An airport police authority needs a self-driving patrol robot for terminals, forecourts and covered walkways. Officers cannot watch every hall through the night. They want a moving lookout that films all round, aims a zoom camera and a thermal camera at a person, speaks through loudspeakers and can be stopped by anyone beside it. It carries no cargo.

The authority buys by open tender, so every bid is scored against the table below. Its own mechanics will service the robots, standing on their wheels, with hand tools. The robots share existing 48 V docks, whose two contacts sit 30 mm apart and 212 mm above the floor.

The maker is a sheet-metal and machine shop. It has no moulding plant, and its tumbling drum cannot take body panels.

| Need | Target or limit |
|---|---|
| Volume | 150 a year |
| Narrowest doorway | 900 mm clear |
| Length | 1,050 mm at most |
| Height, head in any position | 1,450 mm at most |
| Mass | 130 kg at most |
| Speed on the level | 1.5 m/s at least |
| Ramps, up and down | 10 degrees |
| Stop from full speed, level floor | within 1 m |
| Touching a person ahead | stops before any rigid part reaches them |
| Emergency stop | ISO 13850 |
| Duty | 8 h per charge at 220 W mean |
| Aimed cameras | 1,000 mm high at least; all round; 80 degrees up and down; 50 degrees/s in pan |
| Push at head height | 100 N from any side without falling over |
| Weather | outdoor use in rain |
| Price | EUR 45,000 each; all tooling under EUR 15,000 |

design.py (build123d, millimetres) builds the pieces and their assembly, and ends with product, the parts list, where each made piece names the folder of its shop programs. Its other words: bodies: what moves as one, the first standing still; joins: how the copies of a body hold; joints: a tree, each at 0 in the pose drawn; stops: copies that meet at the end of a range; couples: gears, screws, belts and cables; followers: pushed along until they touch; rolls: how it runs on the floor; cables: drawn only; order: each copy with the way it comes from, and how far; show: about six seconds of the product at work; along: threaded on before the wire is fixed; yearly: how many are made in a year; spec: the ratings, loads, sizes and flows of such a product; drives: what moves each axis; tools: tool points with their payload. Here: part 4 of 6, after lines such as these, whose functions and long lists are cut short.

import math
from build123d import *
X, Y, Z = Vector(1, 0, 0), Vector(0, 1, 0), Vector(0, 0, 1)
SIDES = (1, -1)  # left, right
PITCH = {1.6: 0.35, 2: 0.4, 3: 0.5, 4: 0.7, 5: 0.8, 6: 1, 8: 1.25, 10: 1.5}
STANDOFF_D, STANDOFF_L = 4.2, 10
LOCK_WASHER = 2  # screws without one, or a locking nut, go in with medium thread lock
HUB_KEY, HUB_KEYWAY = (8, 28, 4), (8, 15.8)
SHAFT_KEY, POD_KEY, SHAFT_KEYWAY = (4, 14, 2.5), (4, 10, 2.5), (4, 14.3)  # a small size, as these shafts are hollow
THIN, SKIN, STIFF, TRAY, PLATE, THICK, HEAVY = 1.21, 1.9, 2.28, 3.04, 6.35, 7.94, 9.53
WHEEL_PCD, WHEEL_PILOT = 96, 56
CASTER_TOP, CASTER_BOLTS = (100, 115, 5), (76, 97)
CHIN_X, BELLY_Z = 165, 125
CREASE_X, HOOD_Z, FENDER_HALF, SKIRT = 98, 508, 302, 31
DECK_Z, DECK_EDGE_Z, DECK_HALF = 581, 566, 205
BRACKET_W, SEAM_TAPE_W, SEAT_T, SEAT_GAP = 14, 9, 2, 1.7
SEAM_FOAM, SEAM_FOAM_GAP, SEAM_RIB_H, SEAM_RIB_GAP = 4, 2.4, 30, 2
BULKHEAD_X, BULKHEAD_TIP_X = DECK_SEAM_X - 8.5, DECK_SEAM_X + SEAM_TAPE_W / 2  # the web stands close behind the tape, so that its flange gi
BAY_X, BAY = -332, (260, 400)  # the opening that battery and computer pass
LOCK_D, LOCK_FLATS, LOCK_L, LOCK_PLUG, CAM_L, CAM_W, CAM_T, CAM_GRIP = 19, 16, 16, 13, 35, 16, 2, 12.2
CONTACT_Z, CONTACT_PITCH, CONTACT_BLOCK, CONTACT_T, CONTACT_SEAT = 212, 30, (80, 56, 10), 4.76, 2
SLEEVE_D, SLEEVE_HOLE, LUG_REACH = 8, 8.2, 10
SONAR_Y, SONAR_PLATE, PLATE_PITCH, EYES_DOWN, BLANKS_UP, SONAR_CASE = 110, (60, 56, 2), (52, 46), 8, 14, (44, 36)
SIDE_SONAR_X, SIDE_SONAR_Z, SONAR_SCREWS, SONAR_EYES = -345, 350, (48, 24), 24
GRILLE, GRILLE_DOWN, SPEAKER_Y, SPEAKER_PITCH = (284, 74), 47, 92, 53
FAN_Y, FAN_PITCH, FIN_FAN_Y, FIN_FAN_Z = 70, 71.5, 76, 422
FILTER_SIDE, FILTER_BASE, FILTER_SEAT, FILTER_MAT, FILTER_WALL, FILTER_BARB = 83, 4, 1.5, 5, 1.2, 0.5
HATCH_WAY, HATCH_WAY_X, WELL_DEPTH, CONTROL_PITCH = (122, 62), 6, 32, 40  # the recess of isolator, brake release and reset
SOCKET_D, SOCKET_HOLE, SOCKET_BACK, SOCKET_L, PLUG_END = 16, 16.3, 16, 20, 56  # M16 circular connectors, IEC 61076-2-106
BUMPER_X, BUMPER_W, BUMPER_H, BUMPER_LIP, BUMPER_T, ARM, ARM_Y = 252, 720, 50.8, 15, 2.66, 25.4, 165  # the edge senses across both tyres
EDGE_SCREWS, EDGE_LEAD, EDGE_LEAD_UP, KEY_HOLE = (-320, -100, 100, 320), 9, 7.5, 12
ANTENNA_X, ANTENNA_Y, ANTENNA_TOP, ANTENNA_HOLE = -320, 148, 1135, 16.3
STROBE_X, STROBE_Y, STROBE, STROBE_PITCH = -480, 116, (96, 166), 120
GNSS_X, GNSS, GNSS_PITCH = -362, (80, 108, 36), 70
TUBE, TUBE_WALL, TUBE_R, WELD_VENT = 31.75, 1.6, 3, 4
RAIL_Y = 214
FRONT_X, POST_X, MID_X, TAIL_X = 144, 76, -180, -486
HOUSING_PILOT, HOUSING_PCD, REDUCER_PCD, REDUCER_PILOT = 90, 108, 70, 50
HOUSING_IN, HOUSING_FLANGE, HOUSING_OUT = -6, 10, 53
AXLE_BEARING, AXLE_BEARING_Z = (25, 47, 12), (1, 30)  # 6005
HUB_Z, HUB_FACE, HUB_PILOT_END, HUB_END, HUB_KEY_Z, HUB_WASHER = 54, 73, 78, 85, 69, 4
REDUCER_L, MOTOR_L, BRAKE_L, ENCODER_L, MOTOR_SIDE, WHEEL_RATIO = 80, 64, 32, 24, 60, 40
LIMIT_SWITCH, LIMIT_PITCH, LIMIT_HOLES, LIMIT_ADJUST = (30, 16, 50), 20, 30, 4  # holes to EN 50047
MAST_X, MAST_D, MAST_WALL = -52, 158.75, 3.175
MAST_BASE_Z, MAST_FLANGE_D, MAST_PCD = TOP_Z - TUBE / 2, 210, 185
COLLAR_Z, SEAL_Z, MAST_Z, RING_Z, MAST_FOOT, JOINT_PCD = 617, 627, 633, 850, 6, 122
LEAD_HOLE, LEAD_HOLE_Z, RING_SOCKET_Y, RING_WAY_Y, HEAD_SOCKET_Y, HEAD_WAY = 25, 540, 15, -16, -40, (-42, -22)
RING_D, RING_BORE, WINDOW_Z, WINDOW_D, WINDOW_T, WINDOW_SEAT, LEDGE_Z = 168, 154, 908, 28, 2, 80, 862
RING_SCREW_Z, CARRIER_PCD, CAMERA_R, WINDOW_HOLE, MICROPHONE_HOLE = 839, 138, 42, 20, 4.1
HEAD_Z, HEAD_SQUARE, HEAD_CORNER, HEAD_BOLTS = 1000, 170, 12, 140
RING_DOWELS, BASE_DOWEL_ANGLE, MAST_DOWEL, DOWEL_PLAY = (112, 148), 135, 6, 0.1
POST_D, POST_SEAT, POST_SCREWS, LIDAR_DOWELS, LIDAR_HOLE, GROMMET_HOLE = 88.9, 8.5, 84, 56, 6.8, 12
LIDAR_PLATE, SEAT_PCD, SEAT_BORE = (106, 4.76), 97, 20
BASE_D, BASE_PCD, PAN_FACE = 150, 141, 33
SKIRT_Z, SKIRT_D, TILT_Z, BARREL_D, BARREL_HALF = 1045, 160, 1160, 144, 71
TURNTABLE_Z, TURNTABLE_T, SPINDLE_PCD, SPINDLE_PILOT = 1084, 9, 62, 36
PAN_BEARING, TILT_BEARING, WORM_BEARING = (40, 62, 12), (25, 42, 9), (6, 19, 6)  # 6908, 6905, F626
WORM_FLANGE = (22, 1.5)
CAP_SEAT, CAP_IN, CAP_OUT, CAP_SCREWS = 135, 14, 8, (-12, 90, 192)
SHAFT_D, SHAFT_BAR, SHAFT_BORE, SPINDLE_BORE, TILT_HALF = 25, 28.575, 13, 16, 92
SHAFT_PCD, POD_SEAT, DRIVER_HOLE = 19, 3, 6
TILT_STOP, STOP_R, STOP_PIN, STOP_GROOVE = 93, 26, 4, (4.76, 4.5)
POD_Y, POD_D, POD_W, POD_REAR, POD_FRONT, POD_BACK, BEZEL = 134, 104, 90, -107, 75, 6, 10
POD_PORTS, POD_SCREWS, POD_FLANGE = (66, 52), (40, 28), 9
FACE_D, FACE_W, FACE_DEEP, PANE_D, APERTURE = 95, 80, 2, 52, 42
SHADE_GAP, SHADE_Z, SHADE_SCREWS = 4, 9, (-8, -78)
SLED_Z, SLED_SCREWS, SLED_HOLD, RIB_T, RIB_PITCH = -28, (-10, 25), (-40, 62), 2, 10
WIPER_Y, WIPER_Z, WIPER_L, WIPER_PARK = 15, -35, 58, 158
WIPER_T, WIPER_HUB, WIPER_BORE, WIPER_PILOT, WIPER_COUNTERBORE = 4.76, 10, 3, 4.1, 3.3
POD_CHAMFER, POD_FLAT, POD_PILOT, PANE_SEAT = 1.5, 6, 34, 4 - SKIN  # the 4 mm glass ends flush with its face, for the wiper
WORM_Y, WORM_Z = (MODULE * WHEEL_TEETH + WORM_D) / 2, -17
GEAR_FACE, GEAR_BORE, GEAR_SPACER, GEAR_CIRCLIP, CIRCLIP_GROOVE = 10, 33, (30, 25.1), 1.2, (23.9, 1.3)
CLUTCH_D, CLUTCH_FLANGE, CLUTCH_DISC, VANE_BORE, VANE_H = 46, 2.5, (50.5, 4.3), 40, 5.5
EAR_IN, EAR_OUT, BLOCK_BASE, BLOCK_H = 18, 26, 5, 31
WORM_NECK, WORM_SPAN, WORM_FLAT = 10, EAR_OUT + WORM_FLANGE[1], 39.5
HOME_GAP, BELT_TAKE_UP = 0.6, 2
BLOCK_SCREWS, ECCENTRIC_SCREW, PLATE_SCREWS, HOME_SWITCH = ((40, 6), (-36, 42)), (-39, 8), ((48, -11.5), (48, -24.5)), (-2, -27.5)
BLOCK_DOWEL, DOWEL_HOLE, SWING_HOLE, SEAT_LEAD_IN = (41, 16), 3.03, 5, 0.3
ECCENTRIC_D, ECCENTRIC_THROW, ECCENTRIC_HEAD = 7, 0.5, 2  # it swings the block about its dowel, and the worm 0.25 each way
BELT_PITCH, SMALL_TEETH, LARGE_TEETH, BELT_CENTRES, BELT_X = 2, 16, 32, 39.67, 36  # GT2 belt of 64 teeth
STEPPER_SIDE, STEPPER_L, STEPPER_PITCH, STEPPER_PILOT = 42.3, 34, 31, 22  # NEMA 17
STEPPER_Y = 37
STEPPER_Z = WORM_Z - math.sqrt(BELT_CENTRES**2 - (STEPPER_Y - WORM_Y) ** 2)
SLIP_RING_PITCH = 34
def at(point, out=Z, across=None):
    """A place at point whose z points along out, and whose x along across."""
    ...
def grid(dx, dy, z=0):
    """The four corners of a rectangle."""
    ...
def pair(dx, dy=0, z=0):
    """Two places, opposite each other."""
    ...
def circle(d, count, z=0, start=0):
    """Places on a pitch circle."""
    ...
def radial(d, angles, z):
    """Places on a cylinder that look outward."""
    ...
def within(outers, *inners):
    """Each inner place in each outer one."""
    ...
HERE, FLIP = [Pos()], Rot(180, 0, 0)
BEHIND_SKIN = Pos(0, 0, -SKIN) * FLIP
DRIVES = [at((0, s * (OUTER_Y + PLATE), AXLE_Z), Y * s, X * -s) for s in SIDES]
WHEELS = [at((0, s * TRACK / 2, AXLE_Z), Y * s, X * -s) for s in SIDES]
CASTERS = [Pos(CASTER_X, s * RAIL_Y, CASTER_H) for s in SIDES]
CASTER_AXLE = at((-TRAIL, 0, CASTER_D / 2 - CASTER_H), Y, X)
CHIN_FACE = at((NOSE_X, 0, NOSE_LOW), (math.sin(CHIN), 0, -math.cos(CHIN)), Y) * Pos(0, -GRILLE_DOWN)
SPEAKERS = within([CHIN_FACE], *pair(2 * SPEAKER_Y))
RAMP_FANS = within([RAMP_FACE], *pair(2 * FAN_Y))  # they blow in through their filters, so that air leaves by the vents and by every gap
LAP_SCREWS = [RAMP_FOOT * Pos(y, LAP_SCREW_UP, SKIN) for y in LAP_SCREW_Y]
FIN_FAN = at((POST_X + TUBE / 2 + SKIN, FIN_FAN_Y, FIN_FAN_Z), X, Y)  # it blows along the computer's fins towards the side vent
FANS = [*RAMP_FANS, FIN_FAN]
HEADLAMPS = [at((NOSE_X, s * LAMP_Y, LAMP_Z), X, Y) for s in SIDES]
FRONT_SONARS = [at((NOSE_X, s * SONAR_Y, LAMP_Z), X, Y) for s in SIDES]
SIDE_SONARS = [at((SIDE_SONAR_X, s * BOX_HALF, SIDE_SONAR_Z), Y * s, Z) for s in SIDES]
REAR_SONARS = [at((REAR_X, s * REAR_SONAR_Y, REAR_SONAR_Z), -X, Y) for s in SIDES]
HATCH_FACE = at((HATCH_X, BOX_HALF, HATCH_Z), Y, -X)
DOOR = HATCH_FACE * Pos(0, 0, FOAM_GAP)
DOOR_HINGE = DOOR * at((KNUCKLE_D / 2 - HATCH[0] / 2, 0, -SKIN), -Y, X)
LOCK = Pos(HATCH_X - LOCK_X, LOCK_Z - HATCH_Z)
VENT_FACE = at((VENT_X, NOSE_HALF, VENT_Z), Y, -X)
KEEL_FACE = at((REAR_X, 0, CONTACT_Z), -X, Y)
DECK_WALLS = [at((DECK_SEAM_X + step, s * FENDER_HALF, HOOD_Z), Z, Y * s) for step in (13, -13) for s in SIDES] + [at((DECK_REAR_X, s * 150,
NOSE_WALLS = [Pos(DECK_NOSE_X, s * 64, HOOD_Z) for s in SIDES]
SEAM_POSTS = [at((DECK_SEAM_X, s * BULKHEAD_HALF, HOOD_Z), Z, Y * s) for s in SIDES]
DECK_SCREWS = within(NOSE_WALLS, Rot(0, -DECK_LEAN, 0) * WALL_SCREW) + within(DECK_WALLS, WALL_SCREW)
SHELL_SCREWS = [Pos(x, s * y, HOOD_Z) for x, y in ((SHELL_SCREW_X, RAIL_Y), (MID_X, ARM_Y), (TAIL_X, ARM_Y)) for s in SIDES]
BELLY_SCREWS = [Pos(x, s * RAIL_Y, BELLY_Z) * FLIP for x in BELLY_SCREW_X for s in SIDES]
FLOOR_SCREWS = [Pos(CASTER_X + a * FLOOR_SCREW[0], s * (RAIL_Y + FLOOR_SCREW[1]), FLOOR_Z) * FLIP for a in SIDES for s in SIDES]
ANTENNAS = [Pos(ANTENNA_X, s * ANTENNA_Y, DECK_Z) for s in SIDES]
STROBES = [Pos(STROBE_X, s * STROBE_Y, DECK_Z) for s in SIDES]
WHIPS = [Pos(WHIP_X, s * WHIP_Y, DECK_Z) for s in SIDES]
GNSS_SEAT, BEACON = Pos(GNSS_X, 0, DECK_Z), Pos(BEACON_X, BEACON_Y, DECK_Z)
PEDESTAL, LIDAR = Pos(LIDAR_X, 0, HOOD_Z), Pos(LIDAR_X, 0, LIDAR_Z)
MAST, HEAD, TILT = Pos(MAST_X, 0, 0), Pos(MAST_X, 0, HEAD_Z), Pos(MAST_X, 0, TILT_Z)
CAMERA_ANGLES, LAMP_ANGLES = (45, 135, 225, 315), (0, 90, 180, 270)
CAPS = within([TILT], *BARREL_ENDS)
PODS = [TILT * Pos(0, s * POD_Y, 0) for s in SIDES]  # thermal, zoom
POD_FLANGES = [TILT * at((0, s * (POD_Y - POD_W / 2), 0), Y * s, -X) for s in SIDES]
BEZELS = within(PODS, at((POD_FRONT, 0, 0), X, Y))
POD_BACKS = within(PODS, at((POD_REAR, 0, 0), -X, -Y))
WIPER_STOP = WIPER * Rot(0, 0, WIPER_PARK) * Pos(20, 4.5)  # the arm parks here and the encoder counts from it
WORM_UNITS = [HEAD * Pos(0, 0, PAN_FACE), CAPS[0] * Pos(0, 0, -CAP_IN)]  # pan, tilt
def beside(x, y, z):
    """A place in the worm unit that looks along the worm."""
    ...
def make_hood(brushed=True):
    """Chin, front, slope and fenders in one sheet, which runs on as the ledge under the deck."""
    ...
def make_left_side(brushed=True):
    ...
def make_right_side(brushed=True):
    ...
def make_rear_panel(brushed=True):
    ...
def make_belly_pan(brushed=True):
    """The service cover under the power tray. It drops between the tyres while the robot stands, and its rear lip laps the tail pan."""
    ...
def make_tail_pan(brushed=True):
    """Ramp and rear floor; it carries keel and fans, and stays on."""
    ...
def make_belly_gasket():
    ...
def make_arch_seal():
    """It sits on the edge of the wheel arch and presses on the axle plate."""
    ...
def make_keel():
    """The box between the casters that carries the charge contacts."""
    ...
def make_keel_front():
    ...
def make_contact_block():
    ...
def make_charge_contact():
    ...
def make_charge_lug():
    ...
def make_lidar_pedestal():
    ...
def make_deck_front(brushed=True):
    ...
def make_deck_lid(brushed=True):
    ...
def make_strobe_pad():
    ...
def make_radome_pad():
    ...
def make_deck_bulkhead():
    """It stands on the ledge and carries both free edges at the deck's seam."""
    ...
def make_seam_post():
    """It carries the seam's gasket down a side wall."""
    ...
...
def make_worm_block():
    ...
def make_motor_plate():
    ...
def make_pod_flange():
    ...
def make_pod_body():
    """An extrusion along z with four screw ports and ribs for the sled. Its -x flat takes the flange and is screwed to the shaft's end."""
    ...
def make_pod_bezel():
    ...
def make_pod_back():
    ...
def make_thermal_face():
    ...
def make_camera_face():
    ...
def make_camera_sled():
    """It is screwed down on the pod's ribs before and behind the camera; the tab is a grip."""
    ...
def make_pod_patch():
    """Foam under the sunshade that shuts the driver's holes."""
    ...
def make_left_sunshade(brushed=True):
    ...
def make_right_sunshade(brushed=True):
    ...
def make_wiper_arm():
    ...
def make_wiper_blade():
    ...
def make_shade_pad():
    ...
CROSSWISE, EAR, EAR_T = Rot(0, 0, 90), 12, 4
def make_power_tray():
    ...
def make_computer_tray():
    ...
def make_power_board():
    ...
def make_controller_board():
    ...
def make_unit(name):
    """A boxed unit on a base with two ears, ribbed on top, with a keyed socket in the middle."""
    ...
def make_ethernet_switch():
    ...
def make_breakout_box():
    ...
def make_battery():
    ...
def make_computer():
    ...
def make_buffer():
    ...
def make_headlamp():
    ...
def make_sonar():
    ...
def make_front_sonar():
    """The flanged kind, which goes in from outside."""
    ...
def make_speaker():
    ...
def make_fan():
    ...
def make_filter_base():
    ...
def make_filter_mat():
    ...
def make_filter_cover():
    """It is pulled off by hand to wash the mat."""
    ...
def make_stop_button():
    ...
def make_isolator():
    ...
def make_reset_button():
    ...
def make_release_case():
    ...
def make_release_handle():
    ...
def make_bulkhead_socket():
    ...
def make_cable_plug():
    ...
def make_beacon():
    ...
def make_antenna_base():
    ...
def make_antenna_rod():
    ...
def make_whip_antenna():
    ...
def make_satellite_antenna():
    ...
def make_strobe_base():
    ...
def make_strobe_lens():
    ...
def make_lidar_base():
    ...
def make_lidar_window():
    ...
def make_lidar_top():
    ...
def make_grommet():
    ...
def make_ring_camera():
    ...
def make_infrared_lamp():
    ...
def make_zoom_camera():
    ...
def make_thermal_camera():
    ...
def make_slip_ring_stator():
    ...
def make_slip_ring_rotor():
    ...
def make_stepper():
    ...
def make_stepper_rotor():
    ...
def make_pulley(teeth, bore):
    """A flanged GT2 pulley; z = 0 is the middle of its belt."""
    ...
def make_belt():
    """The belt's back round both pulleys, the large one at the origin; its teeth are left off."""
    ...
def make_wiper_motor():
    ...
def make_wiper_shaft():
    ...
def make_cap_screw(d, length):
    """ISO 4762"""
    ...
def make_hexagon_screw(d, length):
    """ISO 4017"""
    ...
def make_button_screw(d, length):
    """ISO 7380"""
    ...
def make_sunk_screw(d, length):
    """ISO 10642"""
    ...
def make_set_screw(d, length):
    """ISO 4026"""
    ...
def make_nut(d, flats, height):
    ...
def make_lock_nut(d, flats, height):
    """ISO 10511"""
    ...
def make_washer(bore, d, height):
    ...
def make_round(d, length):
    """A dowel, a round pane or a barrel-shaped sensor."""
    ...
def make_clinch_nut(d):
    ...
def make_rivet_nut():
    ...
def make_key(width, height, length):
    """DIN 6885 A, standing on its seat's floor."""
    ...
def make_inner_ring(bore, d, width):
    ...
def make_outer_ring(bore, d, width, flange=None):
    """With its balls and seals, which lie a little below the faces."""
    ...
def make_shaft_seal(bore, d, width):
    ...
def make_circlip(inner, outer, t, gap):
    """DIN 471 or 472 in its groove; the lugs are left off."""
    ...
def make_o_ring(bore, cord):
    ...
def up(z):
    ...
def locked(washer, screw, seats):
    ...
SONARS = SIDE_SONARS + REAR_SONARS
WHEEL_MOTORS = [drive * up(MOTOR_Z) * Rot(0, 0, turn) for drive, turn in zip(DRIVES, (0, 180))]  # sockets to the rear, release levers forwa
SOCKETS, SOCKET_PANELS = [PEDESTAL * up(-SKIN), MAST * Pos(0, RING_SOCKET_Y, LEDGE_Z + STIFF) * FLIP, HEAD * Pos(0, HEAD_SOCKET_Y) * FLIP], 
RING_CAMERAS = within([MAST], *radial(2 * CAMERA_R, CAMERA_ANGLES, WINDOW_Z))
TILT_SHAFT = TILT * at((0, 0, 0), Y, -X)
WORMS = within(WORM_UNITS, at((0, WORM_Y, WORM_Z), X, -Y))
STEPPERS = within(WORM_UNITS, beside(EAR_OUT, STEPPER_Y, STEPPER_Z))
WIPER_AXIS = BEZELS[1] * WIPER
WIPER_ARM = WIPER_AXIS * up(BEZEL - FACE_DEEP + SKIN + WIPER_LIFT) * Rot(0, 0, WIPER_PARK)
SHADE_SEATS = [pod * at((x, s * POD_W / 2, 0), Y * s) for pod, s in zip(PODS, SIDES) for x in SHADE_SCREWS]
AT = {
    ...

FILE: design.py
    **dict.fromkeys(("Release switch", "Release plunger"), RELEASE_SWITCHES),
    "Switch screw": within(SHELF_SLOTS, up(LIMIT_SWITCH[1])),
    "Switch nut": within(SHELF_SLOTS, BEHIND_SKIN),
    "Drive motor encoder": within(WHEEL_MOTORS, up(-MOTOR_L - BRAKE_L)),
    "Motor screw": within(within(DRIVES, *circle(REDUCER_PCD, 4, MOTOR_Z - 7, 45)), FLIP),
    "Housing screw": within(DRIVES, *circle(HOUSING_PCD, 6, HOUSING_FLANGE)),
    "Hub key": within(DRIVES, at((8.5, 0, HUB_KEY_Z), X, Z)),
    "Hub washer": within(DRIVES, up(HUB_END)),
    **locked("Hub lock washer", "Hub screw", within(DRIVES, up(HUB_END + HUB_WASHER))),
    **dict.fromkeys(("Wheel", "Tyre", "Wheel cap"), WHEELS),
    **locked("Wheel lock washer", "Wheel bolt", within(WHEELS, *circle(WHEEL_PCD, 4, WHEEL_FACE + 7, 38))),
    **dict.fromkeys(("Caster top", "Caster fork"), CASTERS),
    **dict.fromkeys(("Caster rim", "Caster tyre"), within(CASTERS, CASTER_AXLE)),
    **locked("Caster lock washer", "Caster screw", within(within(CASTERS, *grid(*CASTER_BOLTS, -CASTER_TOP[2])), FLIP)),
    **dict.fromkeys(("Hood", "Left side", "Right side", "Rear panel", "Lidar pedestal", "Belly pan", "Tail pan", "Keel", "Keel front", "Deck front", "Deck lid", "Deck bulkhead", "Deck gasket", "Seam gasket"), HERE),
    "Edge trim": [Pos(BAY_X, 0, HOOD_Z)],
    "Arch seal": DRIVES,
    "Belly gasket": [Pos((FRONT_X + MID_X) / 2, s * (RAIL_Y + 10), BELLY_Z + SKIN) for s in SIDES],
    "Seam post": SEAM_POSTS,
    "Seam rib": [Pos(BULKHEAD_TIP_X + SEAM_RIB_GAP, 0), Pos(BULKHEAD_X - SEAM_RIB_GAP - TRAY, 0)],
    "Mast sealant": [MAST * up(DECK_Z)],
    "Nose bracket": NOSE_WALLS,
    "Deck bracket": DECK_WALLS,
    "Deck clinch nut": within(DECK_SCREWS, up(-SKIN) * BEHIND_SKIN),
    "Deck screw": DECK_SCREWS,
    "Shell screw": SHELL_SCREWS,
    "Belly screw": BELLY_SCREWS,

    "Floor screw": FLOOR_SCREWS,
    "Lap screw": LAP_SCREWS,
    "Lap clinch nut": within(LAP_SCREWS, up(-SKIN) * BEHIND_SKIN),
    "Hatch": [DOOR],
    "Hatch frame": [HATCH_FACE * up(-SKIN)],
    "Hatch gasket": [HATCH_FACE * Pos(HATCH_WAY_X, 0, -SKIN)],
    **dict.fromkeys(("Frame leaf", "Door leaf"), [DOOR_HINGE]),
    **dict.fromkeys(("Lock barrel", "Lock plug", "Lock cam"), [DOOR * LOCK]),
    "Lock nut": [DOOR * LOCK * BEHIND_SKIN],
    "Cam screw": [DOOR * LOCK * up(-LOCK_L - 0.2 - CAM_T) * FLIP],
    "Vent filter": [VENT_FACE * BEHIND_SKIN],
    "Chin filter": [CHIN_FACE * BEHIND_SKIN],
    "Headlamp": HEADLAMPS,
    "Headlamp nut": within(HEADLAMPS, BEHIND_SKIN * CROSSWISE),
    "Front ultrasonic sensor": FRONT_SONARS,
    "Sensor clinch nut": within(within(FRONT_SONARS, *grid(*PLATE_PITCH)), BEHIND_SKIN),
    "Ultrasonic sensor": within(SIDE_SONARS, up(-SKIN)),
    "Rear ultrasonic sensor": within(REAR_SONARS, up(-SKIN)),
    "Sensor screw": within(SONARS, *grid(*SONAR_SCREWS)) + within(FRONT_SONARS, *grid(*PLATE_PITCH, SONAR_PLATE[2])),
    **dict.fromkeys(("Grille", "Grille rim"), [CHIN_FACE]),
    "Speaker": within(SPEAKERS, up(-SKIN)),
    "Speaker screw": within(SPEAKERS, *grid(SPEAKER_PITCH, SPEAKER_PITCH, SKIN)),
    "Speaker nut": within(within(SPEAKERS, *grid(SPEAKER_PITCH, SPEAKER_PITCH, -2)), BEHIND_SKIN),
    "Fan": within(FANS, up(-SKIN - 25) * FLIP),
    "Fan screw": within([*within(RAMP_FANS, up(FILTER_SEAT)), FIN_FAN], *pair(FAN_PITCH, FAN_PITCH)),
    **dict.fromkeys(("Filter base", "Filter mat", "Filter cover"), RAMP_FANS),
    "Fan nut": within(within(FANS, *pair(FAN_PITCH, FAN_PITCH, -25)), BEHIND_SKIN),
    "Contact block": [KEEL_FACE],
    "Charge contact": within([KEEL_FACE], *pair(CONTACT_PITCH, z=CONTACT_BLOCK[2] - CONTACT_SEAT)),
    "Contact screw": within([KEEL_FACE], *pair(CONTACT_PITCH, z=CONTACT_BLOCK[2] - CONTACT_SEAT + CONTACT_T)),
    "Contact sleeve": within([KEEL_FACE], *pair(CONTACT_PITCH)),
    **{name: within(within([KEEL_FACE * FLIP], *pair(CONTACT_PITCH, z=z)), CROSSWISE) for z, name in enumerate(("Contact washer", "Charge lug", "Contact spring washer", "Contact nut"))},
    "Keel clinch nut": within([KEEL_FACE * BEHIND_SKIN], *pair(66)),
    "Keel screw": within([KEEL_FACE], *pair(66, z=CONTACT_BLOCK[2])),
    **dict.fromkeys(("Antenna base", "Antenna rod"), ANTENNAS),
    "Antenna bar": [Pos(ANTENNA_X, 0, DECK_Z - SKIN)],
    "Antenna nut": within(ANTENNAS, up(-TRAY) * BEHIND_SKIN),
    "Whip antenna": WHIPS,
    "Whip nut": within(WHIPS, BEHIND_SKIN),
    "Radome pad": [GNSS_SEAT],
    "Satellite antenna": [GNSS_SEAT * up(SEAT_GAP)],
    "Strobe pad": STROBES,
    "Strobe base": within(STROBES, up(SEAT_GAP)),
    "Red strobe lens": [STROBES[0] * up(SEAT_GAP)],
    "Blue strobe lens": [STROBES[1] * up(SEAT_GAP)],
    "Fitting screw": within(within(STROBES, *pair(0, STROBE_PITCH)) + within([GNSS_SEAT], *pair(0, GNSS_PITCH)), BEHIND_SKIN),
    "Mast flange": [MAST * up(MAST_BASE_Z)],
    **locked("Mast lock washer", "Mast screw", within([MAST], *circle(MAST_PCD, 6, MAST_BASE_Z + HEAVY, 30))),
    "Mast dowel": within([MAST], *pair(MAST_PCD, z=MAST_BASE_Z - THICK)),
    "Harness grommet": within([MAST], *radial(MAST_D, (90, 270), LEAD_HOLE_Z)),
    **dict.fromkeys(("Bulkhead socket", "Cable plug"), SOCKETS),
    "Socket nut": [place * up(panel) for place, panel in zip(SOCKETS, SOCKET_PANELS)],
    "Collar tube": [MAST * up(MAST_BASE_Z + HEAVY)],
    "Collar top": [MAST * up(COLLAR_Z)],
    "Mast O-ring": [MAST * up((SEAL_Z + MAST_Z) / 2)],
    "Mast foot": [MAST * up(MAST_Z)],
    "Mast foot screw": within([MAST], *circle(JOINT_PCD, 6, MAST_Z + MAST_FOOT + 4)),
    "Mast tube": [MAST * up(MAST_Z + MAST_FOOT)],
    "Camera ring": [MAST * up(RING_Z)],
    "Ring screw": within([MAST], *radial(MAST_D, LAMP_ANGLES, RING_SCREW_Z)),
    "Camera carrier": [MAST * up(LEDGE_Z)],
    "Carrier grommet": [MAST * Pos(0, RING_WAY_Y, LEDGE_Z + STIFF)],
    "Carrier screw": within([MAST], *circle(CARRIER_PCD, 4, LEDGE_Z + STIFF)),
    "Ring camera": RING_CAMERAS,
    "Ring camera screw": within(RING_CAMERAS, *pair(28, 28, 13)),
    "Ring window": within([MAST], *radial(2 * WINDOW_SEAT, CAMERA_ANGLES, WINDOW_Z)),
    "Window ring": within([MAST], *radial(2 * (WINDOW_SEAT + WINDOW_T), CAMERA_ANGLES, WINDOW_Z)),
    "Infrared lamp": within([MAST], *radial(2 * WINDOW_SEAT, LAMP_ANGLES, WINDOW_Z)),
    "Microphone": within([MAST], *radial(2 * WINDOW_SEAT, [0], WINDOW_Z - 22)),
    "Post clinch nut": within([PEDESTAL * BEHIND_SKIN], *grid(POST_SCREWS, POST_SCREWS)),
    "Post flange": [PEDESTAL],
    "Post screw": within([PEDESTAL], *grid(POST_SCREWS, POST_SCREWS, TRAY)),
    "Lidar post": [PEDESTAL * up(TRAY)],
    "Grommet": within([LIDAR], *radial(POST_D, [180], -POST_SEAT - 24)),
    **dict.fromkeys(("Lidar seat", "Lidar plate", "Lidar base", "Lidar window", "Lidar top", "Lidar cap"), [LIDAR]),
    "Lidar dowel": within([LIDAR], *pair(0, LIDAR_DOWELS, -LIDAR_PLATE[1])),
    "Lidar screw": [LIDAR * up(-LIDAR_PLATE[1]) * FLIP],
    "Seat screw": within([LIDAR * up(-POST_SEAT) * FLIP], *circle(SEAT_PCD, 4, start=45)),
    **dict.fromkeys(("Head plate", "Pan base", "Pan spindle"), [HEAD]),
    **locked("Head lock washer", "Head screw", within([HEAD], *grid(HEAD_BOLTS, HEAD_BOLTS))),
    "Head dowel": within([HEAD], *pair(*RING_DOWELS, -12), *circle(BASE_PCD, 2, -THICK, BASE_DOWEL_ANGLE)),
    "Base screw": within([HEAD * up(-THICK) * FLIP], *circle(BASE_PCD, 4)),
    "Pan bore circlip": [HEAD * up(60.05)],
    "Pan seal": [HEAD * up(71) * FLIP],
    "Spindle circlip": [HEAD * up(34.2)],
    "Gear circlip": [WORM_UNITS[0] * up(CLUTCH_LOW - GEAR_CIRCLIP), WORM_UNITS[1] * up(-GEAR_CIRCLIP)],
    "Spindle screw": within([HEAD * up(SPINDLE_TOP - 6) * FLIP], *circle(SPINDLE_PCD, 4, start=45)),
    **dict.fromkeys(("Slip ring stator", "Slip ring rotor"), [HEAD * up(-THICK)]),
    "Slip ring screw": within([HEAD * up(-THICK - 2.5) * FLIP], *pair(SLIP_RING_PITCH)),
    "Head housing": [TILT],
    "Tilt cap": CAPS,
    "Cap screw": within(CAPS, *radial(BARREL_D, CAP_SCREWS, -CAP_IN / 2)),
    "Tilt seal": within(CAPS, up(CAP_OUT) * FLIP),
    "Tilt shaft": [TILT_SHAFT],
    "Gear spacer": WORM_UNITS[1:],
    "Worm wheel": within(WORM_UNITS, up(WORM_Z)),
    "Gear key": within(WORM_UNITS, at((SHAFT_D / 2 - 2.5, 0, GEAR_KEY_Z), X, Z)),
    "Clutch hub": within(WORM_UNITS, up(CLUTCH_LOW)),
    "Clutch disc": within(WORM_UNITS, up(DISC_LOW)),
    "Clutch spring": within(WORM_UNITS, up(SPRING_LOW)),
    "Worm block": WORM_UNITS,
    "Block dowel": within(WORM_UNITS, Pos(*BLOCK_DOWEL, -BLOCK_BASE)),
    "Mesh eccentric": within(WORM_UNITS, Pos(*ECCENTRIC_SCREW, -BLOCK_BASE) * FLIP),
    "Eccentric screw": within(WORM_UNITS, Pos(*ECCENTRIC_SCREW, -BLOCK_BASE - ECCENTRIC_HEAD) * FLIP),
    "Block screw": within(WORM_UNITS, *[Pos(x, y, -BLOCK_BASE) * FLIP for x, y in BLOCK_SCREWS]),
    "Worm": WORMS,
    "Worm nut": within(WORMS, up(WORM_SPAN), up(-WORM_SPAN) * FLIP),
    "Motor plate": within(WORM_UNITS, beside(EAR_OUT, 0, 0)),
    "Plate screw": within(WORM_UNITS, *[beside(EAR_OUT + TRAY, y, z) for y, z in PLATE_SCREWS]),
    **dict.fromkeys(("Stepper", "Stepper rotor"), STEPPERS),
    "Stepper screw": within(STEPPERS, *grid(STEPPER_PITCH, STEPPER_PITCH, TRAY)),
    "Worm pulley": within(WORMS, up(BELT_X)),
    "Motor pulley": within(STEPPERS, up(BELT_X - EAR_OUT)),
    "Worm set screw": within(WORMS, *radial(12, [0], BELT_X + 8)),
    "Motor set screw": within(STEPPERS, *radial(12, [0], BELT_X - EAR_OUT + 8)),
    "Belt": within(WORM_UNITS, at((BELT_X, WORM_Y, WORM_Z), X, (0, STEPPER_Y - WORM_Y, STEPPER_Z - WORM_Z))),
    "Home switch": within(WORM_UNITS, beside(CLUTCH_D / 2 + HOME_GAP, *HOME_SWITCH)),
    "Home switch nut": within(WORM_UNITS, beside(EAR_OUT + TRAY, *HOME_SWITCH)),
    "Pod key": [TILT_SHAFT * at((SHAFT_D / 2 - 2.5, 0, s * POD_KEY_Z), X, Z) for s in SIDES],
    "Pod flange": POD_FLANGES,
    "Flange screw": within(within(POD_FLANGES, *grid(*POD_SCREWS, -POD_FLANGE)), FLIP),
    "Tilt stop pin": [flange * Pos(0, s * STOP_R) * FLIP for flange, s in zip(POD_FLANGES, SIDES)],
    "Pod screw": within(POD_FLANGES, *circle(SHAFT_PCD, 3, POD_FLAT, 60)),
    "Pod patch": [pod * at((0, s * (POD_W / 2 + SHADE_GAP + 0.5), 0), Y * s, X) for pod, s in zip(PODS, SIDES)],
    "Pod body": [pod * at((0, 0, 0), X, Y * s) for pod, s in zip(PODS, SIDES)],
    "Pod bezel": BEZELS,
    "Bezel screw": within(BEZELS, *grid(*POD_PORTS, BEZEL - FACE_DEEP)),
    "Germanium window": [BEZELS[0] * up(BEZEL - FACE_DEEP - PANE_SEAT)],
    "Glass window": [BEZELS[1] * up(BEZEL - FACE_DEEP - PANE_SEAT)],
    "Thermal face": [BEZELS[0] * up(BEZEL - FACE_DEEP)],
    "Camera face": [BEZELS[1] * up(BEZEL - FACE_DEEP)],
    "Pod back": POD_BACKS,
    "Back screw": within(POD_BACKS, *grid(*POD_PORTS, POD_BACK)),
    "Camera sled": PODS,
    "Sled screw": within(PODS, *[Pos(x, 0, -POD_D / 2) * FLIP for x in SLED_HOLD]),
    "Thermal camera": PODS[:1],
    "Zoom camera": PODS[1:],
    "Camera screw": within(PODS, *[Pos(x, 0, SLED_Z - TRAY) * FLIP for x in SLED_SCREWS]),
    "Left sunshade": PODS[:1],
    "Right sunshade": PODS[1:],
    "Shade spacer": SHADE_SEATS,
    "Shade screw": within(SHADE_SEATS, up(SHADE_GAP + THIN)),
    "Shade pad": within(PODS, up(POD_D / 2)),
    "Wiper stop pin": [BEZELS[1] * WIPER_STOP * up(1)],
    "Wiper O-ring": [WIPER_AXIS * up(BEZEL - FACE_DEEP - 0.5)],
    "Wiper motor": [WIPER_AXIS],
    "Wiper shaft": [WIPER_AXIS * Rot(0, 0, WIPER_PARK)],
    "Wiper set screw": within([WIPER_ARM], *radial(WIPER_HUB, [180], WIPER_T / 2)),
    "Wiper screw": within([WIPER_AXIS], *pair(9, z=BEZEL - FACE_DEEP - 2)),
    **dict.fromkeys(("Wiper arm", "Wiper blade"), [WIPER_ARM]),
}


def placed(name, piece):
    return [place * piece for place in AT[name]]


if __name__ == "__main__":
    assembly = Compound(children=[
        *placed("Lower rail", make_lower_rail()),  # Lower rail
        *placed("Top rail", make_top_rail()),  # Top rail
        *placed("Caster rail", make_caster_rail()),  # Caster rail
        *placed("Cross member", make_cross_member()),  # Cross member
        *placed("Post", make_post()),  # Post
        *placed("Tail post", make_tail_post()),  # Tail post
        *placed("Axle plate", make_axle_plate()),  # Axle plate
        *placed("Caster plate", make_caster_plate()),  # Caster plate
        *placed("Mast plate", make_mast_plate()),  # Mast plate
        *placed("Buffer tab", make_buffer_tab()),  # Buffer tab
        *placed("Tray tab", make_tray_tab()),  # Tray tab
        *placed("Fan plate", make_fan_plate()),  # Fan plate
        *placed("Switch bracket", make_switch_bracket()),  # Switch bracket
        *placed("Battery tray", make_battery_tray()),  # Battery tray
        *placed("Battery strap", make_battery_strap()),  # Battery strap
        *placed("Bumper bar", make_bumper_bar()),  # Bumper bar
        *placed("Bumper arm", make_bumper_arm()),  # Bumper arm
        *placed("Bumper web", make_bumper_web()),  # Bumper web
        *placed("Anti-tip plate", make_anti_tip_plate()),  # Anti-tip plate
        *placed("Hood", make_hood()),  # Hood
        *placed("Left side", make_left_side()),  # Left side
        *placed("Right side", make_right_side()),  # Right side
        *placed("Rear panel", make_rear_panel()),  # Rear panel
        *placed("Lidar pedestal", make_lidar_pedestal()),  # Lidar pedestal
        *placed("Belly pan", make_belly_pan()),  # Belly pan
        *placed("Tail pan", make_tail_pan()),  # Tail pan
        *placed("Keel", make_keel()),  # Keel
        *placed("Keel front", make_keel_front()),  # Keel front
        *placed("Deck front", make_deck_front()),  # Deck front
        *placed("Deck lid", make_deck_lid()),  # Deck lid
        *placed("Nose bracket", make_nose_bracket()),  # Nose bracket
        *placed("Deck bracket", make_deck_bracket()),  # Deck bracket
        *placed("Deck bulkhead", make_deck_bulkhead()),  # Deck bulkhead
        *placed("Seam post", make_seam_post()),  # Seam post
        *placed("Seam rib", make_seam_rib()),  # Seam rib
        *placed("Hatch", make_hatch()),  # Hatch
        *placed("Hatch frame", make_hatch_frame()),  # Hatch frame
        *placed("Isolator bracket", make_isolator_bracket()),  # Isolator bracket
        *placed("Left sunshade", make_left_sunshade()),  # Left sunshade
        *placed("Right sunshade", make_right_sunshade()),  # Right sunshade
        *placed("Power tray", make_power_tray()),  # Power tray
        *placed("Antenna bar", make_antenna_bar()),  # Antenna bar
        *placed("Computer tray", make_computer_tray()),  # Computer tray
        *placed("Camera carrier", make_camera_carrier()),  # Camera carrier
        *placed("Camera sled", make_camera_sled()),  # Camera sled
        *placed("Motor plate", make_motor_plate()),  # Motor plate
        *placed("Grille", make_grille()),  # Grille
        *placed("Grille rim", make_grille_rim()),  # Grille rim
        *placed("Thermal face", make_thermal_face()),  # Thermal face
        *placed("Camera face", make_camera_face()),  # Camera face
        *placed("Mast flange", make_mast_flange()),  # Mast flange
        *placed("Collar tube", make_collar_tube()),  # Collar tube
        *placed("Collar top", make_collar_top()),  # Collar top
        *placed("Mast foot", make_mast_foot()),  # Mast foot
        *placed("Mast tube", make_mast_tube()),  # Mast tube
        *placed("Post flange", make_post_flange()),  # Post flange
        *placed("Lidar post", make_lidar_post()),  # Lidar post
        *placed("Lidar seat", make_lidar_seat()),  # Lidar seat
        *placed("Lidar plate", make_lidar_plate()),  # Lidar plate
        *placed("Head plate", make_head_plate()),  # Head plate
        *placed("Pan base", make_pan_base()),  # Pan base
        *placed("Tilt cap", make_tilt_cap()),  # Tilt cap
        *placed("Pod flange", make_pod_flange()),  # Pod flange
        *placed("Pod bezel", make_pod_bezel()),  # Pod bezel
        *placed("Pod back", make_pod_back()),  # Pod back
        *placed("Bearing spacer", make_bearing_spacer()),  # Bearing spacer
        *placed("Gear spacer", make_gear_spacer()),  # Gear spacer
        *placed("Worm block", make_worm_block()),  # Worm block
        *placed("Bearing housing", make_bearing_housing()),  # Bearing housing
        *placed("Pod body", make_pod_body()),  # Pod body
        *placed("Camera ring", make_camera_ring()),  # Camera ring
        *placed("Head housing", make_head_housing()),  # Head housing
        *placed("Stub axle", make_stub_axle()),  # Stub axle
        *placed("Wheel hub", make_wheel_hub()),  # Wheel hub
        *placed("Worm", make_worm()),  # Worm
        *placed("Pan spindle", make_pan_spindle()),  # Pan spindle
        *placed("Tilt shaft", make_tilt_shaft()),  # Tilt shaft
        *placed("Wiper arm", make_wiper_arm()),  # Wiper arm
        *placed("Worm wheel", make_worm_wheel()),  # Worm wheel
        *placed("Clutch hub", make_clutch_hub()),  # Clutch hub
        *placed("Clutch disc", make_clutch_disc()),  # Clutch disc
        *placed("Charge contact", make_charge_contact()),  # Charge contact
        *placed("Contact block", make_contact_block()),  # Contact block
        *placed("Lidar cap", make_lidar_cap()),  # Lidar cap
        *placed("Battery pad", make_battery_pad()),  # Battery pad
        *placed("Battery stop", make_battery_stop()),  # Battery stop
        *placed("Strobe pad", make_strobe_pad()),  # Strobe pad
        *placed("Radome pad", make_radome_pad()),  # Radome pad
        *placed("Harness grommet", make_harness_grommet(4.6)),  # Harness grommet
        *placed("Carrier grommet", make_harness_grommet(STIFF)),  # Carrier grommet
        *placed("Vent filter", make_vent_filter()),  # Vent filter
        *placed("Chin filter", make_chin_filter()),  # Chin filter
        *placed("Strap liner", make_strap_liner()),  # Strap liner
        *placed("Pod patch", make_pod_patch()),  # Pod patch
        *placed("Power board", make_power_board()),  # Power board
        *placed("Controller board", make_controller_board()),  # Controller board
        *placed("Hub lock washer", make_washer(10.7, 16.6, LOCK_WASHER)),  # Hub lock washer
        *placed("Home switch nut", make_nut(5, 7, 2.5)),  # Home switch nut
        *placed("Bumper cable bush", make_washer(6, EDGE_LEAD + 0.5, ARM)),  # Bumper cable bush
        *placed("Speaker nut", make_lock_nut(3, 5.5, 4)),  # Speaker nut
        *placed("Fan nut", make_lock_nut(4, 7, 5)),  # Fan nut
        *placed("Switch nut", make_lock_nut(4, 7, 5)),  # Switch nut
        *placed("Contact nut", make_lock_nut(4, 7, 5)),  # Contact nut
        *placed("Contact sleeve", make_washer(4.3, SLEEVE_D, CONTACT_BLOCK[2] - CONTACT_SEAT)),  # Contact sleeve
        *placed("Contact washer", make_washer(4.3, 12, 1)),  # Contact washer
        *placed("Charge lug", make_charge_lug()),  # Charge lug
        *placed("Contact spring washer", make_washer(4.3, 9, 1)),  # Contact spring washer
        *placed("Strap clinch nut", make_clinch_nut(6)),  # Strap clinch nut
        *placed("Deck clinch nut", make_clinch_nut(4)),  # Deck clinch nut
        *placed("Keel clinch nut", make_clinch_nut(4)),  # Keel clinch nut
        *placed("Lap clinch nut", make_clinch_nut(4)),  # Lap clinch nut
        *placed("Post clinch nut", make_clinch_nut(4)),  # Post clinch nut
        *placed("Ledge clinch nut", make_clinch_nut(3)),  # Ledge clinch nut
        *placed("Sensor clinch nut", make_clinch_nut(3)),  # Sensor clinch nut
        *placed("Standoff", make_washer(3, STANDOFF_D, STANDOFF_L)),  # Standoff
        *placed("Rivet nut", make_rivet_nut()),  # Rivet nut
        *placed("Panel nut", make_nut(22, 27, 5)),  # Panel nut
        *placed("Headlamp nut", make_nut(48, 55, 5)),  # Headlamp nut
        *placed("Antenna nut", make_nut(16, 21, 4)),  # Antenna nut
        *placed("Whip nut", make_nut(6.35, 9, 2.5)),  # Whip nut
        *placed("Hub washer", make_washer(10.5, 35, HUB_WASHER)),  # Hub washer
        *placed("Shade spacer", make_washer(4.3, 9, SHADE_GAP)),  # Shade spacer
        *placed("Hub key", make_key(8, 7, HUB_KEY[1])),  # Hub key
        *placed("Gear key", make_key(4, 4, SHAFT_KEY[1])),  # Gear key
        *placed("Pod key", make_key(4, 4, POD_KEY[1])),  # Pod key
        *placed("Clutch spring", make_clutch_spring()),  # Clutch spring
        *placed("Mesh eccentric", make_mesh_eccentric()),  # Mesh eccentric
        *placed("Lidar dowel", make_round(4, 10)),  # Lidar dowel
        *placed("Head dowel", make_round(4, 12)),  # Head dowel
        *placed("Mast dowel", make_round(MAST_DOWEL, 16)),  # Mast dowel
        *placed("Block dowel", make_round(3, 10)),  # Block dowel
        *placed("Tilt stop pin", make_round(STOP_PIN, 14)),  # Tilt stop pin
        *placed("Axle bearing inner ring", make_inner_ring(*AXLE_BEARING)),  # Axle bearing inner ring
        *placed("Axle bearing outer ring", make_outer_ring(*AXLE_BEARING)),  # Axle bearing outer ring
        *placed("Worm bearing inner ring", make_inner_ring(*WORM_BEARING)),  # Worm bearing inner ring
        *placed("Worm bearing outer ring", make_outer_ring(*WORM_BEARING, WORM_FLANGE)),  # Worm bearing outer ring
        *placed("Pan bearing inner ring", make_inner_ring(*PAN_BEARING)),  # Pan bearing inner ring
        *placed("Pan bearing outer ring", make_outer_ring(*PAN_BEARING)),  # Pan bearing outer ring
        *placed("Tilt bearing inner ring", make_inner_ring(*TILT_BEARING)),  # Tilt bearing inner ring
        *placed("Tilt bearing outer ring", make_outer_ring(*TILT_BEARING)),  # Tilt bearing outer ring
        *placed("Axle seal", make_shaft_seal(30, 47, 7)),  # Axle seal
        *placed("Pan seal", make_shaft_seal(45, 62, 8)),  # Pan seal
        *placed("Tilt seal", make_shaft_seal(25, 40, 7)),  # Tilt seal
        *placed("Housing circlip", make_circlip(41.5, 49.5, 1.75, 7.3)),  # Housing circlip
        *placed("Pan bore circlip", make_circlip(55.5, 65, 2, 8.1)),  # Pan bore circlip
        *placed("Axle circlip", make_circlip(23.9, 29.9, 1.2, 4.2)),  # Axle circlip
        *placed("Gear circlip", make_circlip(CIRCLIP_GROOVE[0], 29.9, GEAR_CIRCLIP, 4.2)),  # Gear circlip
        *placed("Spindle circlip", make_circlip(37.5, 46, 1.75, 5.6)),  # Spindle circlip
        *placed("Worm nut", make_nut(6, 10, 3)),  # Worm nut
        *placed("Mast O-ring", make_o_ring(146, 7)),  # Mast O-ring
        *placed("Grommet", make_grommet()),  # Grommet
        *placed("Rubber buffer", make_buffer()),  # Rubber buffer
        *placed("Safety edge", make_safety_edge()),  # Safety edge
        *placed("Edge rail", make_edge_rail()),  # Edge rail
        *placed("Rail plug", make_tube_plug(TUBE, TUBE)),  # Rail plug
        *placed("Anti-tip fork", make_anti_tip_fork()),  # Anti-tip fork
        *placed("Anti-tip wheel", make_anti_tip_wheel()),  # Anti-tip wheel
        *placed("Wheel", make_wheel()),  # Wheel
        *placed("Tyre", make_tyre()),  # Tyre
        *placed("Wheel cap", make_wheel_cap()),  # Wheel cap
        *placed("Caster top", make_caster_top()),  # Caster top
        *placed("Caster fork", make_caster_fork()),  # Caster fork
        *placed("Caster rim", make_caster_rim()),  # Caster rim
        *placed("Caster tyre", make_caster_tyre()),  # Caster tyre
        *placed("Reducer case", make_reducer_case()),  # Reducer case
        *placed("Reducer output", make_reducer_output()),  # Reducer output
        *placed("Reducer input", make_reducer_input()),  # Reducer input
        *placed("Drive motor stator", make_drive_stator()),  # Drive motor stator
        *placed("Drive motor rotor", make_drive_rotor()),  # Drive motor rotor
        *placed("Drive motor brake", make_drive_brake()),  # Drive motor brake
        *placed("Brake yoke", make_brake_yoke()),  # Brake yoke
        *placed("Brake lever", make_brake_lever()),  # Brake lever
        *placed("Release switch", make_release_switch()),  # Release switch
        *placed("Release plunger", make_release_plunger()),  # Release plunger
        *placed("Drive motor encoder", make_drive_encoder()),  # Drive motor encoder
        *placed("Servo drive", make_unit("Servo drive")),  # Servo drive
        *placed("Inertial unit", make_unit("Inertial unit")),  # Inertial unit
        *placed("Computer converter", make_unit("Computer converter")),  # Computer converter
        *placed("Sensor converter", make_unit("Sensor converter")),  # Sensor converter
        *placed("Logic converter", make_unit("Logic converter")),  # Logic converter
        *placed("Contactor", make_unit("Contactor")),  # Contactor
        *placed("Precharge relay", make_unit("Precharge relay")),  # Precharge relay
        *placed("Breakout box", make_breakout_box()),  # Breakout box
        *placed("Ethernet switch", make_ethernet_switch()),  # Ethernet switch
        *placed("Router", make_unit("Router")),  # Router
        *placed("Amplifier", make_unit("Amplifier")),  # Amplifier
        *placed("Safety relay", make_unit("Safety relay")),  # Safety relay
        *placed("Head relay", make_unit("Head relay")),  # Head relay
        *placed("Battery", make_battery()),  # Battery
        *placed("Computer", make_computer()),  # Computer
        *placed("Isolator switch", make_isolator()),  # Isolator switch
        *placed("Stop button", make_stop_button()),  # Stop button
        *placed("Reset button", make_reset_button()),  # Reset button
        *placed("Release case", make_release_case()),  # Release case
        *placed("Release handle", make_release_handle()),  # Release handle
        *placed("Bulkhead socket", make_bulkhead_socket()),  # Bulkhead socket
        *placed("Socket nut", make_nut(SOCKET_D, 19, 3)),  # Socket nut
        *placed("Cable plug", make_cable_plug()),  # Cable plug
        *placed("Status lamp", make_beacon()),  # Status lamp
        *placed("Headlamp", make_headlamp()),  # Headlamp

        *placed("Ultrasonic sensor", make_sonar()),  # Ultrasonic sensor
        *placed("Front ultrasonic sensor", make_front_sonar()),  # Front ultrasonic sensor
        *placed("Rear ultrasonic sensor", make_sonar()),  # Rear ultrasonic sensor
        *placed("Speaker", make_speaker()),  # Speaker
        *placed("Fan", make_fan()),  # Fan
        *placed("Filter base", make_filter_base()),  # Filter base
        *placed("Filter mat", make_filter_mat()),  # Filter mat
        *placed("Filter cover", make_filter_cover()),  # Filter cover
        *placed("Antenna base", make_antenna_base()),  # Antenna base
        *placed("Antenna rod", make_antenna_rod()),  # Antenna rod
        *placed("Whip antenna", make_whip_antenna()),  # Whip antenna
        *placed("Satellite antenna", make_satellite_antenna()),  # Satellite antenna
        *placed("Strobe base", make_strobe_base()),  # Strobe base
        *placed("Red strobe lens", make_strobe_lens()),  # Red strobe lens
        *placed("Blue strobe lens", make_strobe_lens()),  # Blue strobe lens
        *placed("Lidar base", make_lidar_base()),  # Lidar base
        *placed("Lidar window", make_lidar_window()),  # Lidar window
        *placed("Lidar top", make_lidar_top()),  # Lidar top
        *placed("Lidar screw", make_cap_screw(6.35, 12.7)),  # Lidar screw
        *placed("Ring camera", make_ring_camera()),  # Ring camera
        *placed("Ring window", make_round(WINDOW_D, WINDOW_T)),  # Ring window
        *placed("Window ring", make_washer(WINDOW_HOLE, WINDOW_D, 0.5)),  # Window ring
        *placed("Infrared lamp", make_infrared_lamp()),  # Infrared lamp
        *placed("Microphone", make_round(4, 1.5)),  # Microphone
        *placed("Zoom camera", make_zoom_camera()),  # Zoom camera
        *placed("Thermal camera", make_thermal_camera()),  # Thermal camera
        *placed("Glass window", make_round(PANE_D, 4)),  # Glass window
        *placed("Germanium window", make_round(PANE_D, 2)),  # Germanium window
        *placed("Slip ring stator", make_slip_ring_stator()),  # Slip ring stator
        *placed("Slip ring rotor", make_slip_ring_rotor()),  # Slip ring rotor
        *placed("Stepper", make_stepper()),  # Stepper
        *placed("Stepper rotor", make_stepper_rotor()),  # Stepper rotor
        *placed("Worm pulley", make_pulley(LARGE_TEETH, 5)),  # Worm pulley
        *placed("Motor pulley", make_pulley(SMALL_TEETH, 5)),  # Motor pulley
        *placed("Belt", make_belt()),  # Belt
        *placed("Home switch", make_round(5, 26)),  # Home switch
        *placed("Wiper motor", make_wiper_motor()),  # Wiper motor
        *placed("Wiper shaft", make_wiper_shaft()),  # Wiper shaft
        *placed("Charge diode", make_unit("Charge diode")),  # Charge diode
        *placed("Deck gasket", make_deck_gasket()),  # Deck gasket
        *placed("Seam gasket", make_seam_gasket()),  # Seam gasket
        *placed("Mast sealant", make_mast_sealant()),  # Mast sealant
        *placed("Edge trim", make_edge_trim()),  # Edge trim
        *placed("Arch seal", make_arch_seal()),  # Arch seal
        *placed("Belly gasket", make_belly_gasket()),  # Belly gasket
        *placed("Hatch gasket", make_hatch_gasket()),  # Hatch gasket
        *placed("Frame leaf", make_frame_leaf()),  # Frame leaf
        *placed("Door leaf", make_door_leaf()),  # Door leaf
        *placed("Lock barrel", make_lock_barrel()),  # Lock barrel
        *placed("Lock plug", make_lock_plug()),  # Lock plug
        *placed("Lock cam", make_lock_cam()),  # Lock cam
        *placed("Lock nut", make_nut(LOCK_D, 22, 3)),  # Lock nut
        *placed("Wheel lock washer", make_washer(10.7, 16.6, LOCK_WASHER)),  # Wheel lock washer
        *placed("Caster lock washer", make_washer(8.7, 13.5, LOCK_WASHER)),  # Caster lock washer
        *placed("Mast lock washer", make_washer(8.7, 13.5, LOCK_WASHER)),  # Mast lock washer
        *placed("Head lock washer", make_washer(6.5, 13.5, LOCK_WASHER)),  # Head lock washer
        *placed("Wiper blade", make_wiper_blade()),  # Wiper blade
        *placed("Wiper stop pin", make_round(3, 16)),  # Wiper stop pin
        *placed("Wiper O-ring", make_o_ring(3, 0.7)),  # Wiper O-ring
        *placed("Shade pad", make_shade_pad()),  # Shade pad
        *placed("Bumper screw", make_cap_screw(6, 20)),  # Bumper screw
        *placed("Mast foot screw", make_cap_screw(6, 20)),  # Mast foot screw
        *placed("Head screw", make_cap_screw(6, 20)),  # Head screw
        *placed("Reducer screw", make_cap_screw(5, 45)),  # Reducer screw
        *placed("Motor screw", make_cap_screw(4, 16)),  # Motor screw
        *placed("Base screw", make_cap_screw(4, 16)),  # Base screw
        *placed("Block screw", make_cap_screw(4, 12)),  # Block screw
        *placed("Spindle screw", make_cap_screw(4, 14)),  # Spindle screw
        *placed("Eccentric screw", make_cap_screw(4, 14)),  # Eccentric screw
        *placed("Housing screw", make_cap_screw(6, 16)),  # Housing screw
        *placed("Caster screw", make_cap_screw(8, 16)),  # Caster screw
        *placed("Mast screw", make_cap_screw(8, 20)),  # Mast screw
        *placed("Wheel bolt", make_cap_screw(10, 20)),  # Wheel bolt
        *placed("Ring camera screw", make_cap_screw(2, 16)),  # Ring camera screw
        *placed("Wiper screw", make_cap_screw(1.6, 8)),  # Wiper screw
        *placed("Pod screw", make_cap_screw(3, 10)),  # Pod screw
        *placed("Hub screw", make_button_screw(10, 20)),  # Hub screw
        *placed("Edge screw", make_button_screw(5, 10)),  # Edge screw
        *placed("Anti-tip screw", make_button_screw(8, 10)),  # Anti-tip screw
        *placed("Cam screw", make_button_screw(5, 8)),  # Cam screw
        *placed("Tray screw", make_button_screw(6, 10)),  # Tray screw
        *placed("Shell screw", make_button_screw(6, 20)),  # Shell screw
        *placed("Belly screw", make_button_screw(6, 20)),  # Belly screw
        *placed("Buffer screw", make_hexagon_screw(6, 8)),  # Buffer screw
        *placed("Strap screw", make_button_screw(6, 8)),  # Strap screw
        *placed("Floor screw", make_button_screw(6, 8)),  # Floor screw
        *placed("Deck screw", make_button_screw(4, 8)),  # Deck screw
        *placed("Lap screw", make_button_screw(4, 8)),  # Lap screw
        *placed("Post screw", make_button_screw(4, 8)),  # Post screw
        *placed("Fitting screw", make_button_screw(4, 10)),  # Fitting screw
        *placed("Carrier screw", make_button_screw(4, 8)),  # Carrier screw
        *placed("Computer screw", make_button_screw(4, 12)),  # Computer screw
        *placed("Shade screw", make_button_screw(4, 12)),  # Shade screw
        *placed("Keel screw", make_button_screw(4, 16)),  # Keel screw
        *placed("Switch screw", make_button_screw(4, 25)),  # Switch screw
        *placed("Fan screw", make_button_screw(4, 35)),  # Fan screw
        *placed("Board screw", make_button_screw(3, 6)),  # Board screw
        *placed("Stepper screw", make_button_screw(3, 6)),  # Stepper screw
        *placed("Power unit screw", make_button_screw(3, 8)),  # Power unit screw
        *placed("Signal unit screw", make_button_screw(3, 8)),  # Signal unit screw
        *placed("Camera screw", make_button_screw(3, 8)),  # Camera screw
        *placed("Sensor screw", make_button_screw(3, 8)),  # Sensor screw
        *placed("Slip ring screw", make_button_screw(3, 8)),  # Slip ring screw
        *placed("Seat screw", make_button_screw(3, 8)),  # Seat screw
        *placed("Speaker screw", make_button_screw(3, 12)),  # Speaker screw
        *placed("Plate screw", make_sunk_screw(3, 10)),  # Plate screw
        *placed("Contact screw", make_sunk_screw(4, 25)),  # Contact screw
        *placed("Ring screw", make_sunk_screw(4, 12)),  # Ring screw
        *placed("Cap screw", make_sunk_screw(4, 12)),  # Cap screw
        *placed("Flange screw", make_sunk_screw(4, 16)),  # Flange screw
        *placed("Bezel screw", make_sunk_screw(3, 14)),  # Bezel screw
        *placed("Back screw", make_sunk_screw(3, 14)),  # Back screw
        *placed("Sled screw", make_sunk_screw(3, 25)),  # Sled screw
        *placed("Worm set screw", make_set_screw(3, 4)),  # Worm set screw
        *placed("Motor set screw", make_set_screw(3, 4)),  # Motor set screw
        *placed("Wiper set screw", make_set_screw(2, 4)),  # Wiper set screw
    ])


# ---------------------------------------------------------------- pieces and materials


def xyz(point):
    return [round(v, 3) + 0 for v in (point.position if isinstance(point, Location) else Vector(point))]


def way(place, local=Z):
    """A direction of a place, in the product's frame."""
    return (place * Pos(local)).position - place.position


def made(material, finish, *names):
    return {name: {"folder": name.lower().replace(" ", "_").replace("-", "_"), "material": material, "finish": finish} for name in names}


def standard(size, *names):
    return {name: {"bought": size} for name in names}


def bought(name, finish, grams, tapped=(), **more):
    return {"bought": name, "finish": finish, "grams": grams, **({"threads": tapped} if tapped else {}), **more}


def threads(places, d, length, pitch=None, male=False):
    return [{"male": male, "d": d, "pitch": pitch or PITCH[d], "from": xyz(p), "to": xyz(p * up(-length))} for p in places]


STEEL, SHEET, ALLOY = "mild steel S235", "aluminium 5052-H32", "aluminium 6061-T6"
WHITE, YELLOW_ZINC = "white paint", "#a58a3c paint"
WHEEL = "10 inch alloy wheel with tubeless tyre 3.50-10"
CASTER = "pneumatic swivel castor 2.50-4 with double ball race, 100 kg"
ANTI_TIP = "rigid castor 50 x 25 with polyurethane tread, 70 high, 75 kg"
EDGE = "safety switch edge 25 x 45 x 720 on an aluminium rail, sensing to 20 from each end, 5 to switch, 40 of stroke, two normally closed channels"
REDUCER = "planetary reducer 60 mm, 40:1, 40 N m, 64 N m peak"
SERVO = "brushless servo motor 60 mm, 48 V 250 W, 0.8 N m, 3000 rpm, with 0.8 N m brake, hand release and 1024 line encoder"
RELEASE_CONTROL = "Bowden cable control for a 22 mm panel hole, quarter turn, with a detent at each end"
RELEASE_SWITCH = "compact plunger limit switch 24 V, 2 NC with positive opening, 2 to switch, 6 of stroke, with lead"
FAN_FILTER = "fan filter 80 mm with washable mat and snap-on cover"
HINGE = "aluminium continuous hinge 20 x 0.9 for welding, cut to 70"
CAM_LOCK = "keyed cam lock, barrel 19 x 16, screwed ramp cam 35 cranked 4 forward"
ANTENNA = "glass fibre antenna for 5G, bulkhead mount"
STROBE_LAMP = "flat LED strobe lamp 12 V 3 W"
SCANNER = "lidar scanner, 16 channels, 12 V 8 W"
SLIP_RING = "capsule slip ring 22 mm, 24 ways, 2 A, with Ethernet"
STEPPER = "NEMA 17 hybrid stepper motor, 34 long, 1.3 A, 2.8 mH, 0.26 N m, chopper-driven from 12 V"
WIPER_MOTOR = "micro gear motor 12 V 30 rpm, 0.1 N m, with encoder and suppression"

PIECES = {
    **made(STEEL, "black paint", "Lower rail", "Top rail", "Caster rail", "Cross member", "Post", "Tail post", "Axle plate", "Caster plate", "Mast plate", "Buffer tab",
           "Tray tab", "Fan plate", "Switch bracket", "Battery tray", "Battery strap"),
    **made(STEEL, WHITE, "Bumper bar", "Bumper arm", "Bumper web", "Anti-tip plate"),
    **made(SHEET, WHITE, "Hood", "Left side", "Right side", "Rear panel", "Lidar pedestal", "Belly pan", "Tail pan", "Keel", "Keel front", "Deck front", "Deck lid",
           "Nose bracket", "Deck bracket", "Deck bulkhead", "Seam post", "Hatch", "Hatch frame", "Isolator bracket", "Grille rim", "Lidar plate", "Left sunshade", "Right sunshade"),
    **made(SHEET, "aluminium", "Power tray", "Antenna bar", "Computer tray", "Camera carrier", "Camera sled", "Motor plate"),
    **made(SHEET, "black paint", "Grille", "Thermal face", "Camera face"),
    **made(ALLOY, WHITE, "Mast flange", "Collar tube", "Collar top", "Mast foot", "Mast tube", "Post flange", "Lidar post", "Lidar seat", "Head plate", "Pan base",
           "Tilt cap", "Pod flange", "Pod bezel", "Pod back"),
    **made(ALLOY, "aluminium", "Bearing spacer", "Worm block"),
    **made(ALLOY, "black anodised aluminium", "Bearing housing"),
    **made("aluminium 6063-T6", WHITE, "Pod body"),
    **made("aluminium A356", WHITE, "Camera ring", "Head housing"),
    **made("steel C45", "zinc steel", "Stub axle", "Wheel hub"),
    **made("steel C45", "blackened steel", "Worm", "Clutch hub", "Clutch disc", "Gear spacer"),
    **made("stainless steel 303", "stainless steel", "Pan spindle", "Tilt shaft"),
    **made("stainless steel 304", "stainless steel", "Wiper arm"),
    **made("phosphor bronze", "bronze", "Worm wheel"),
    **made("copper", "nickel", "Charge contact"),
    **made("acetal (POM)", "black plastic", "Contact block"),
    **made("PA12", "white plastic", "Lidar cap"),
    **made("rubber EPDM", "black rubber", "Battery pad", "Battery stop", "Strobe pad", "Radome pad"),
    **made("foam", "black foam", "Vent filter", "Chin filter", "Strap liner", "Pod patch"),
    **made("FR4", "green plastic", "Power board", "Controller board"),
    **made(SHEET, WHITE, "Seam rib"),
    "Hub lock washer": bought("wedge locking washer pair M10", "zinc steel", 2),
    "Home switch nut": bought("thin lock nut M5 x 0.5", "stainless steel", 0.5, threads([up(2.5)], 5, 2.5, 0.5)),
    "Bumper cable bush": bought("rubber cable sleeve 6 x 9.5 x 25.4", "black rubber", 1, material="rubber EPDM"),
    "Speaker nut": {"bought": "ISO10511 M3"},
    "Fan nut": {"bought": "ISO10511 M4"},
    "Switch nut": {"bought": "ISO10511 M4"},
    "Contact nut": {"bought": "ISO10511 M4"},
    "Contact sleeve": bought("nickel-plated brass spacer 4.3 x 8 x 8", "nickel", 2.4, material="brass C360"),
    "Contact washer": bought("nickel-plated brass washer ISO 7093 M4", "nickel", 0.8, material="brass C260"),
    "Contact spring washer": bought("conical spring washer DIN 6796 M4, drawn pressed flat", "stainless steel", 0.4),
    "Charge lug": bought("tinned ring terminal M4 for 4 mm2, angled", "nickel", 2, material="copper"),
    "Strap clinch nut": {"bought": "CLINCH M6"},
    "Sensor clinch nut": {"bought": "CLINCH M3"},
    "Deck clinch nut": {"bought": "CLINCH M4"},
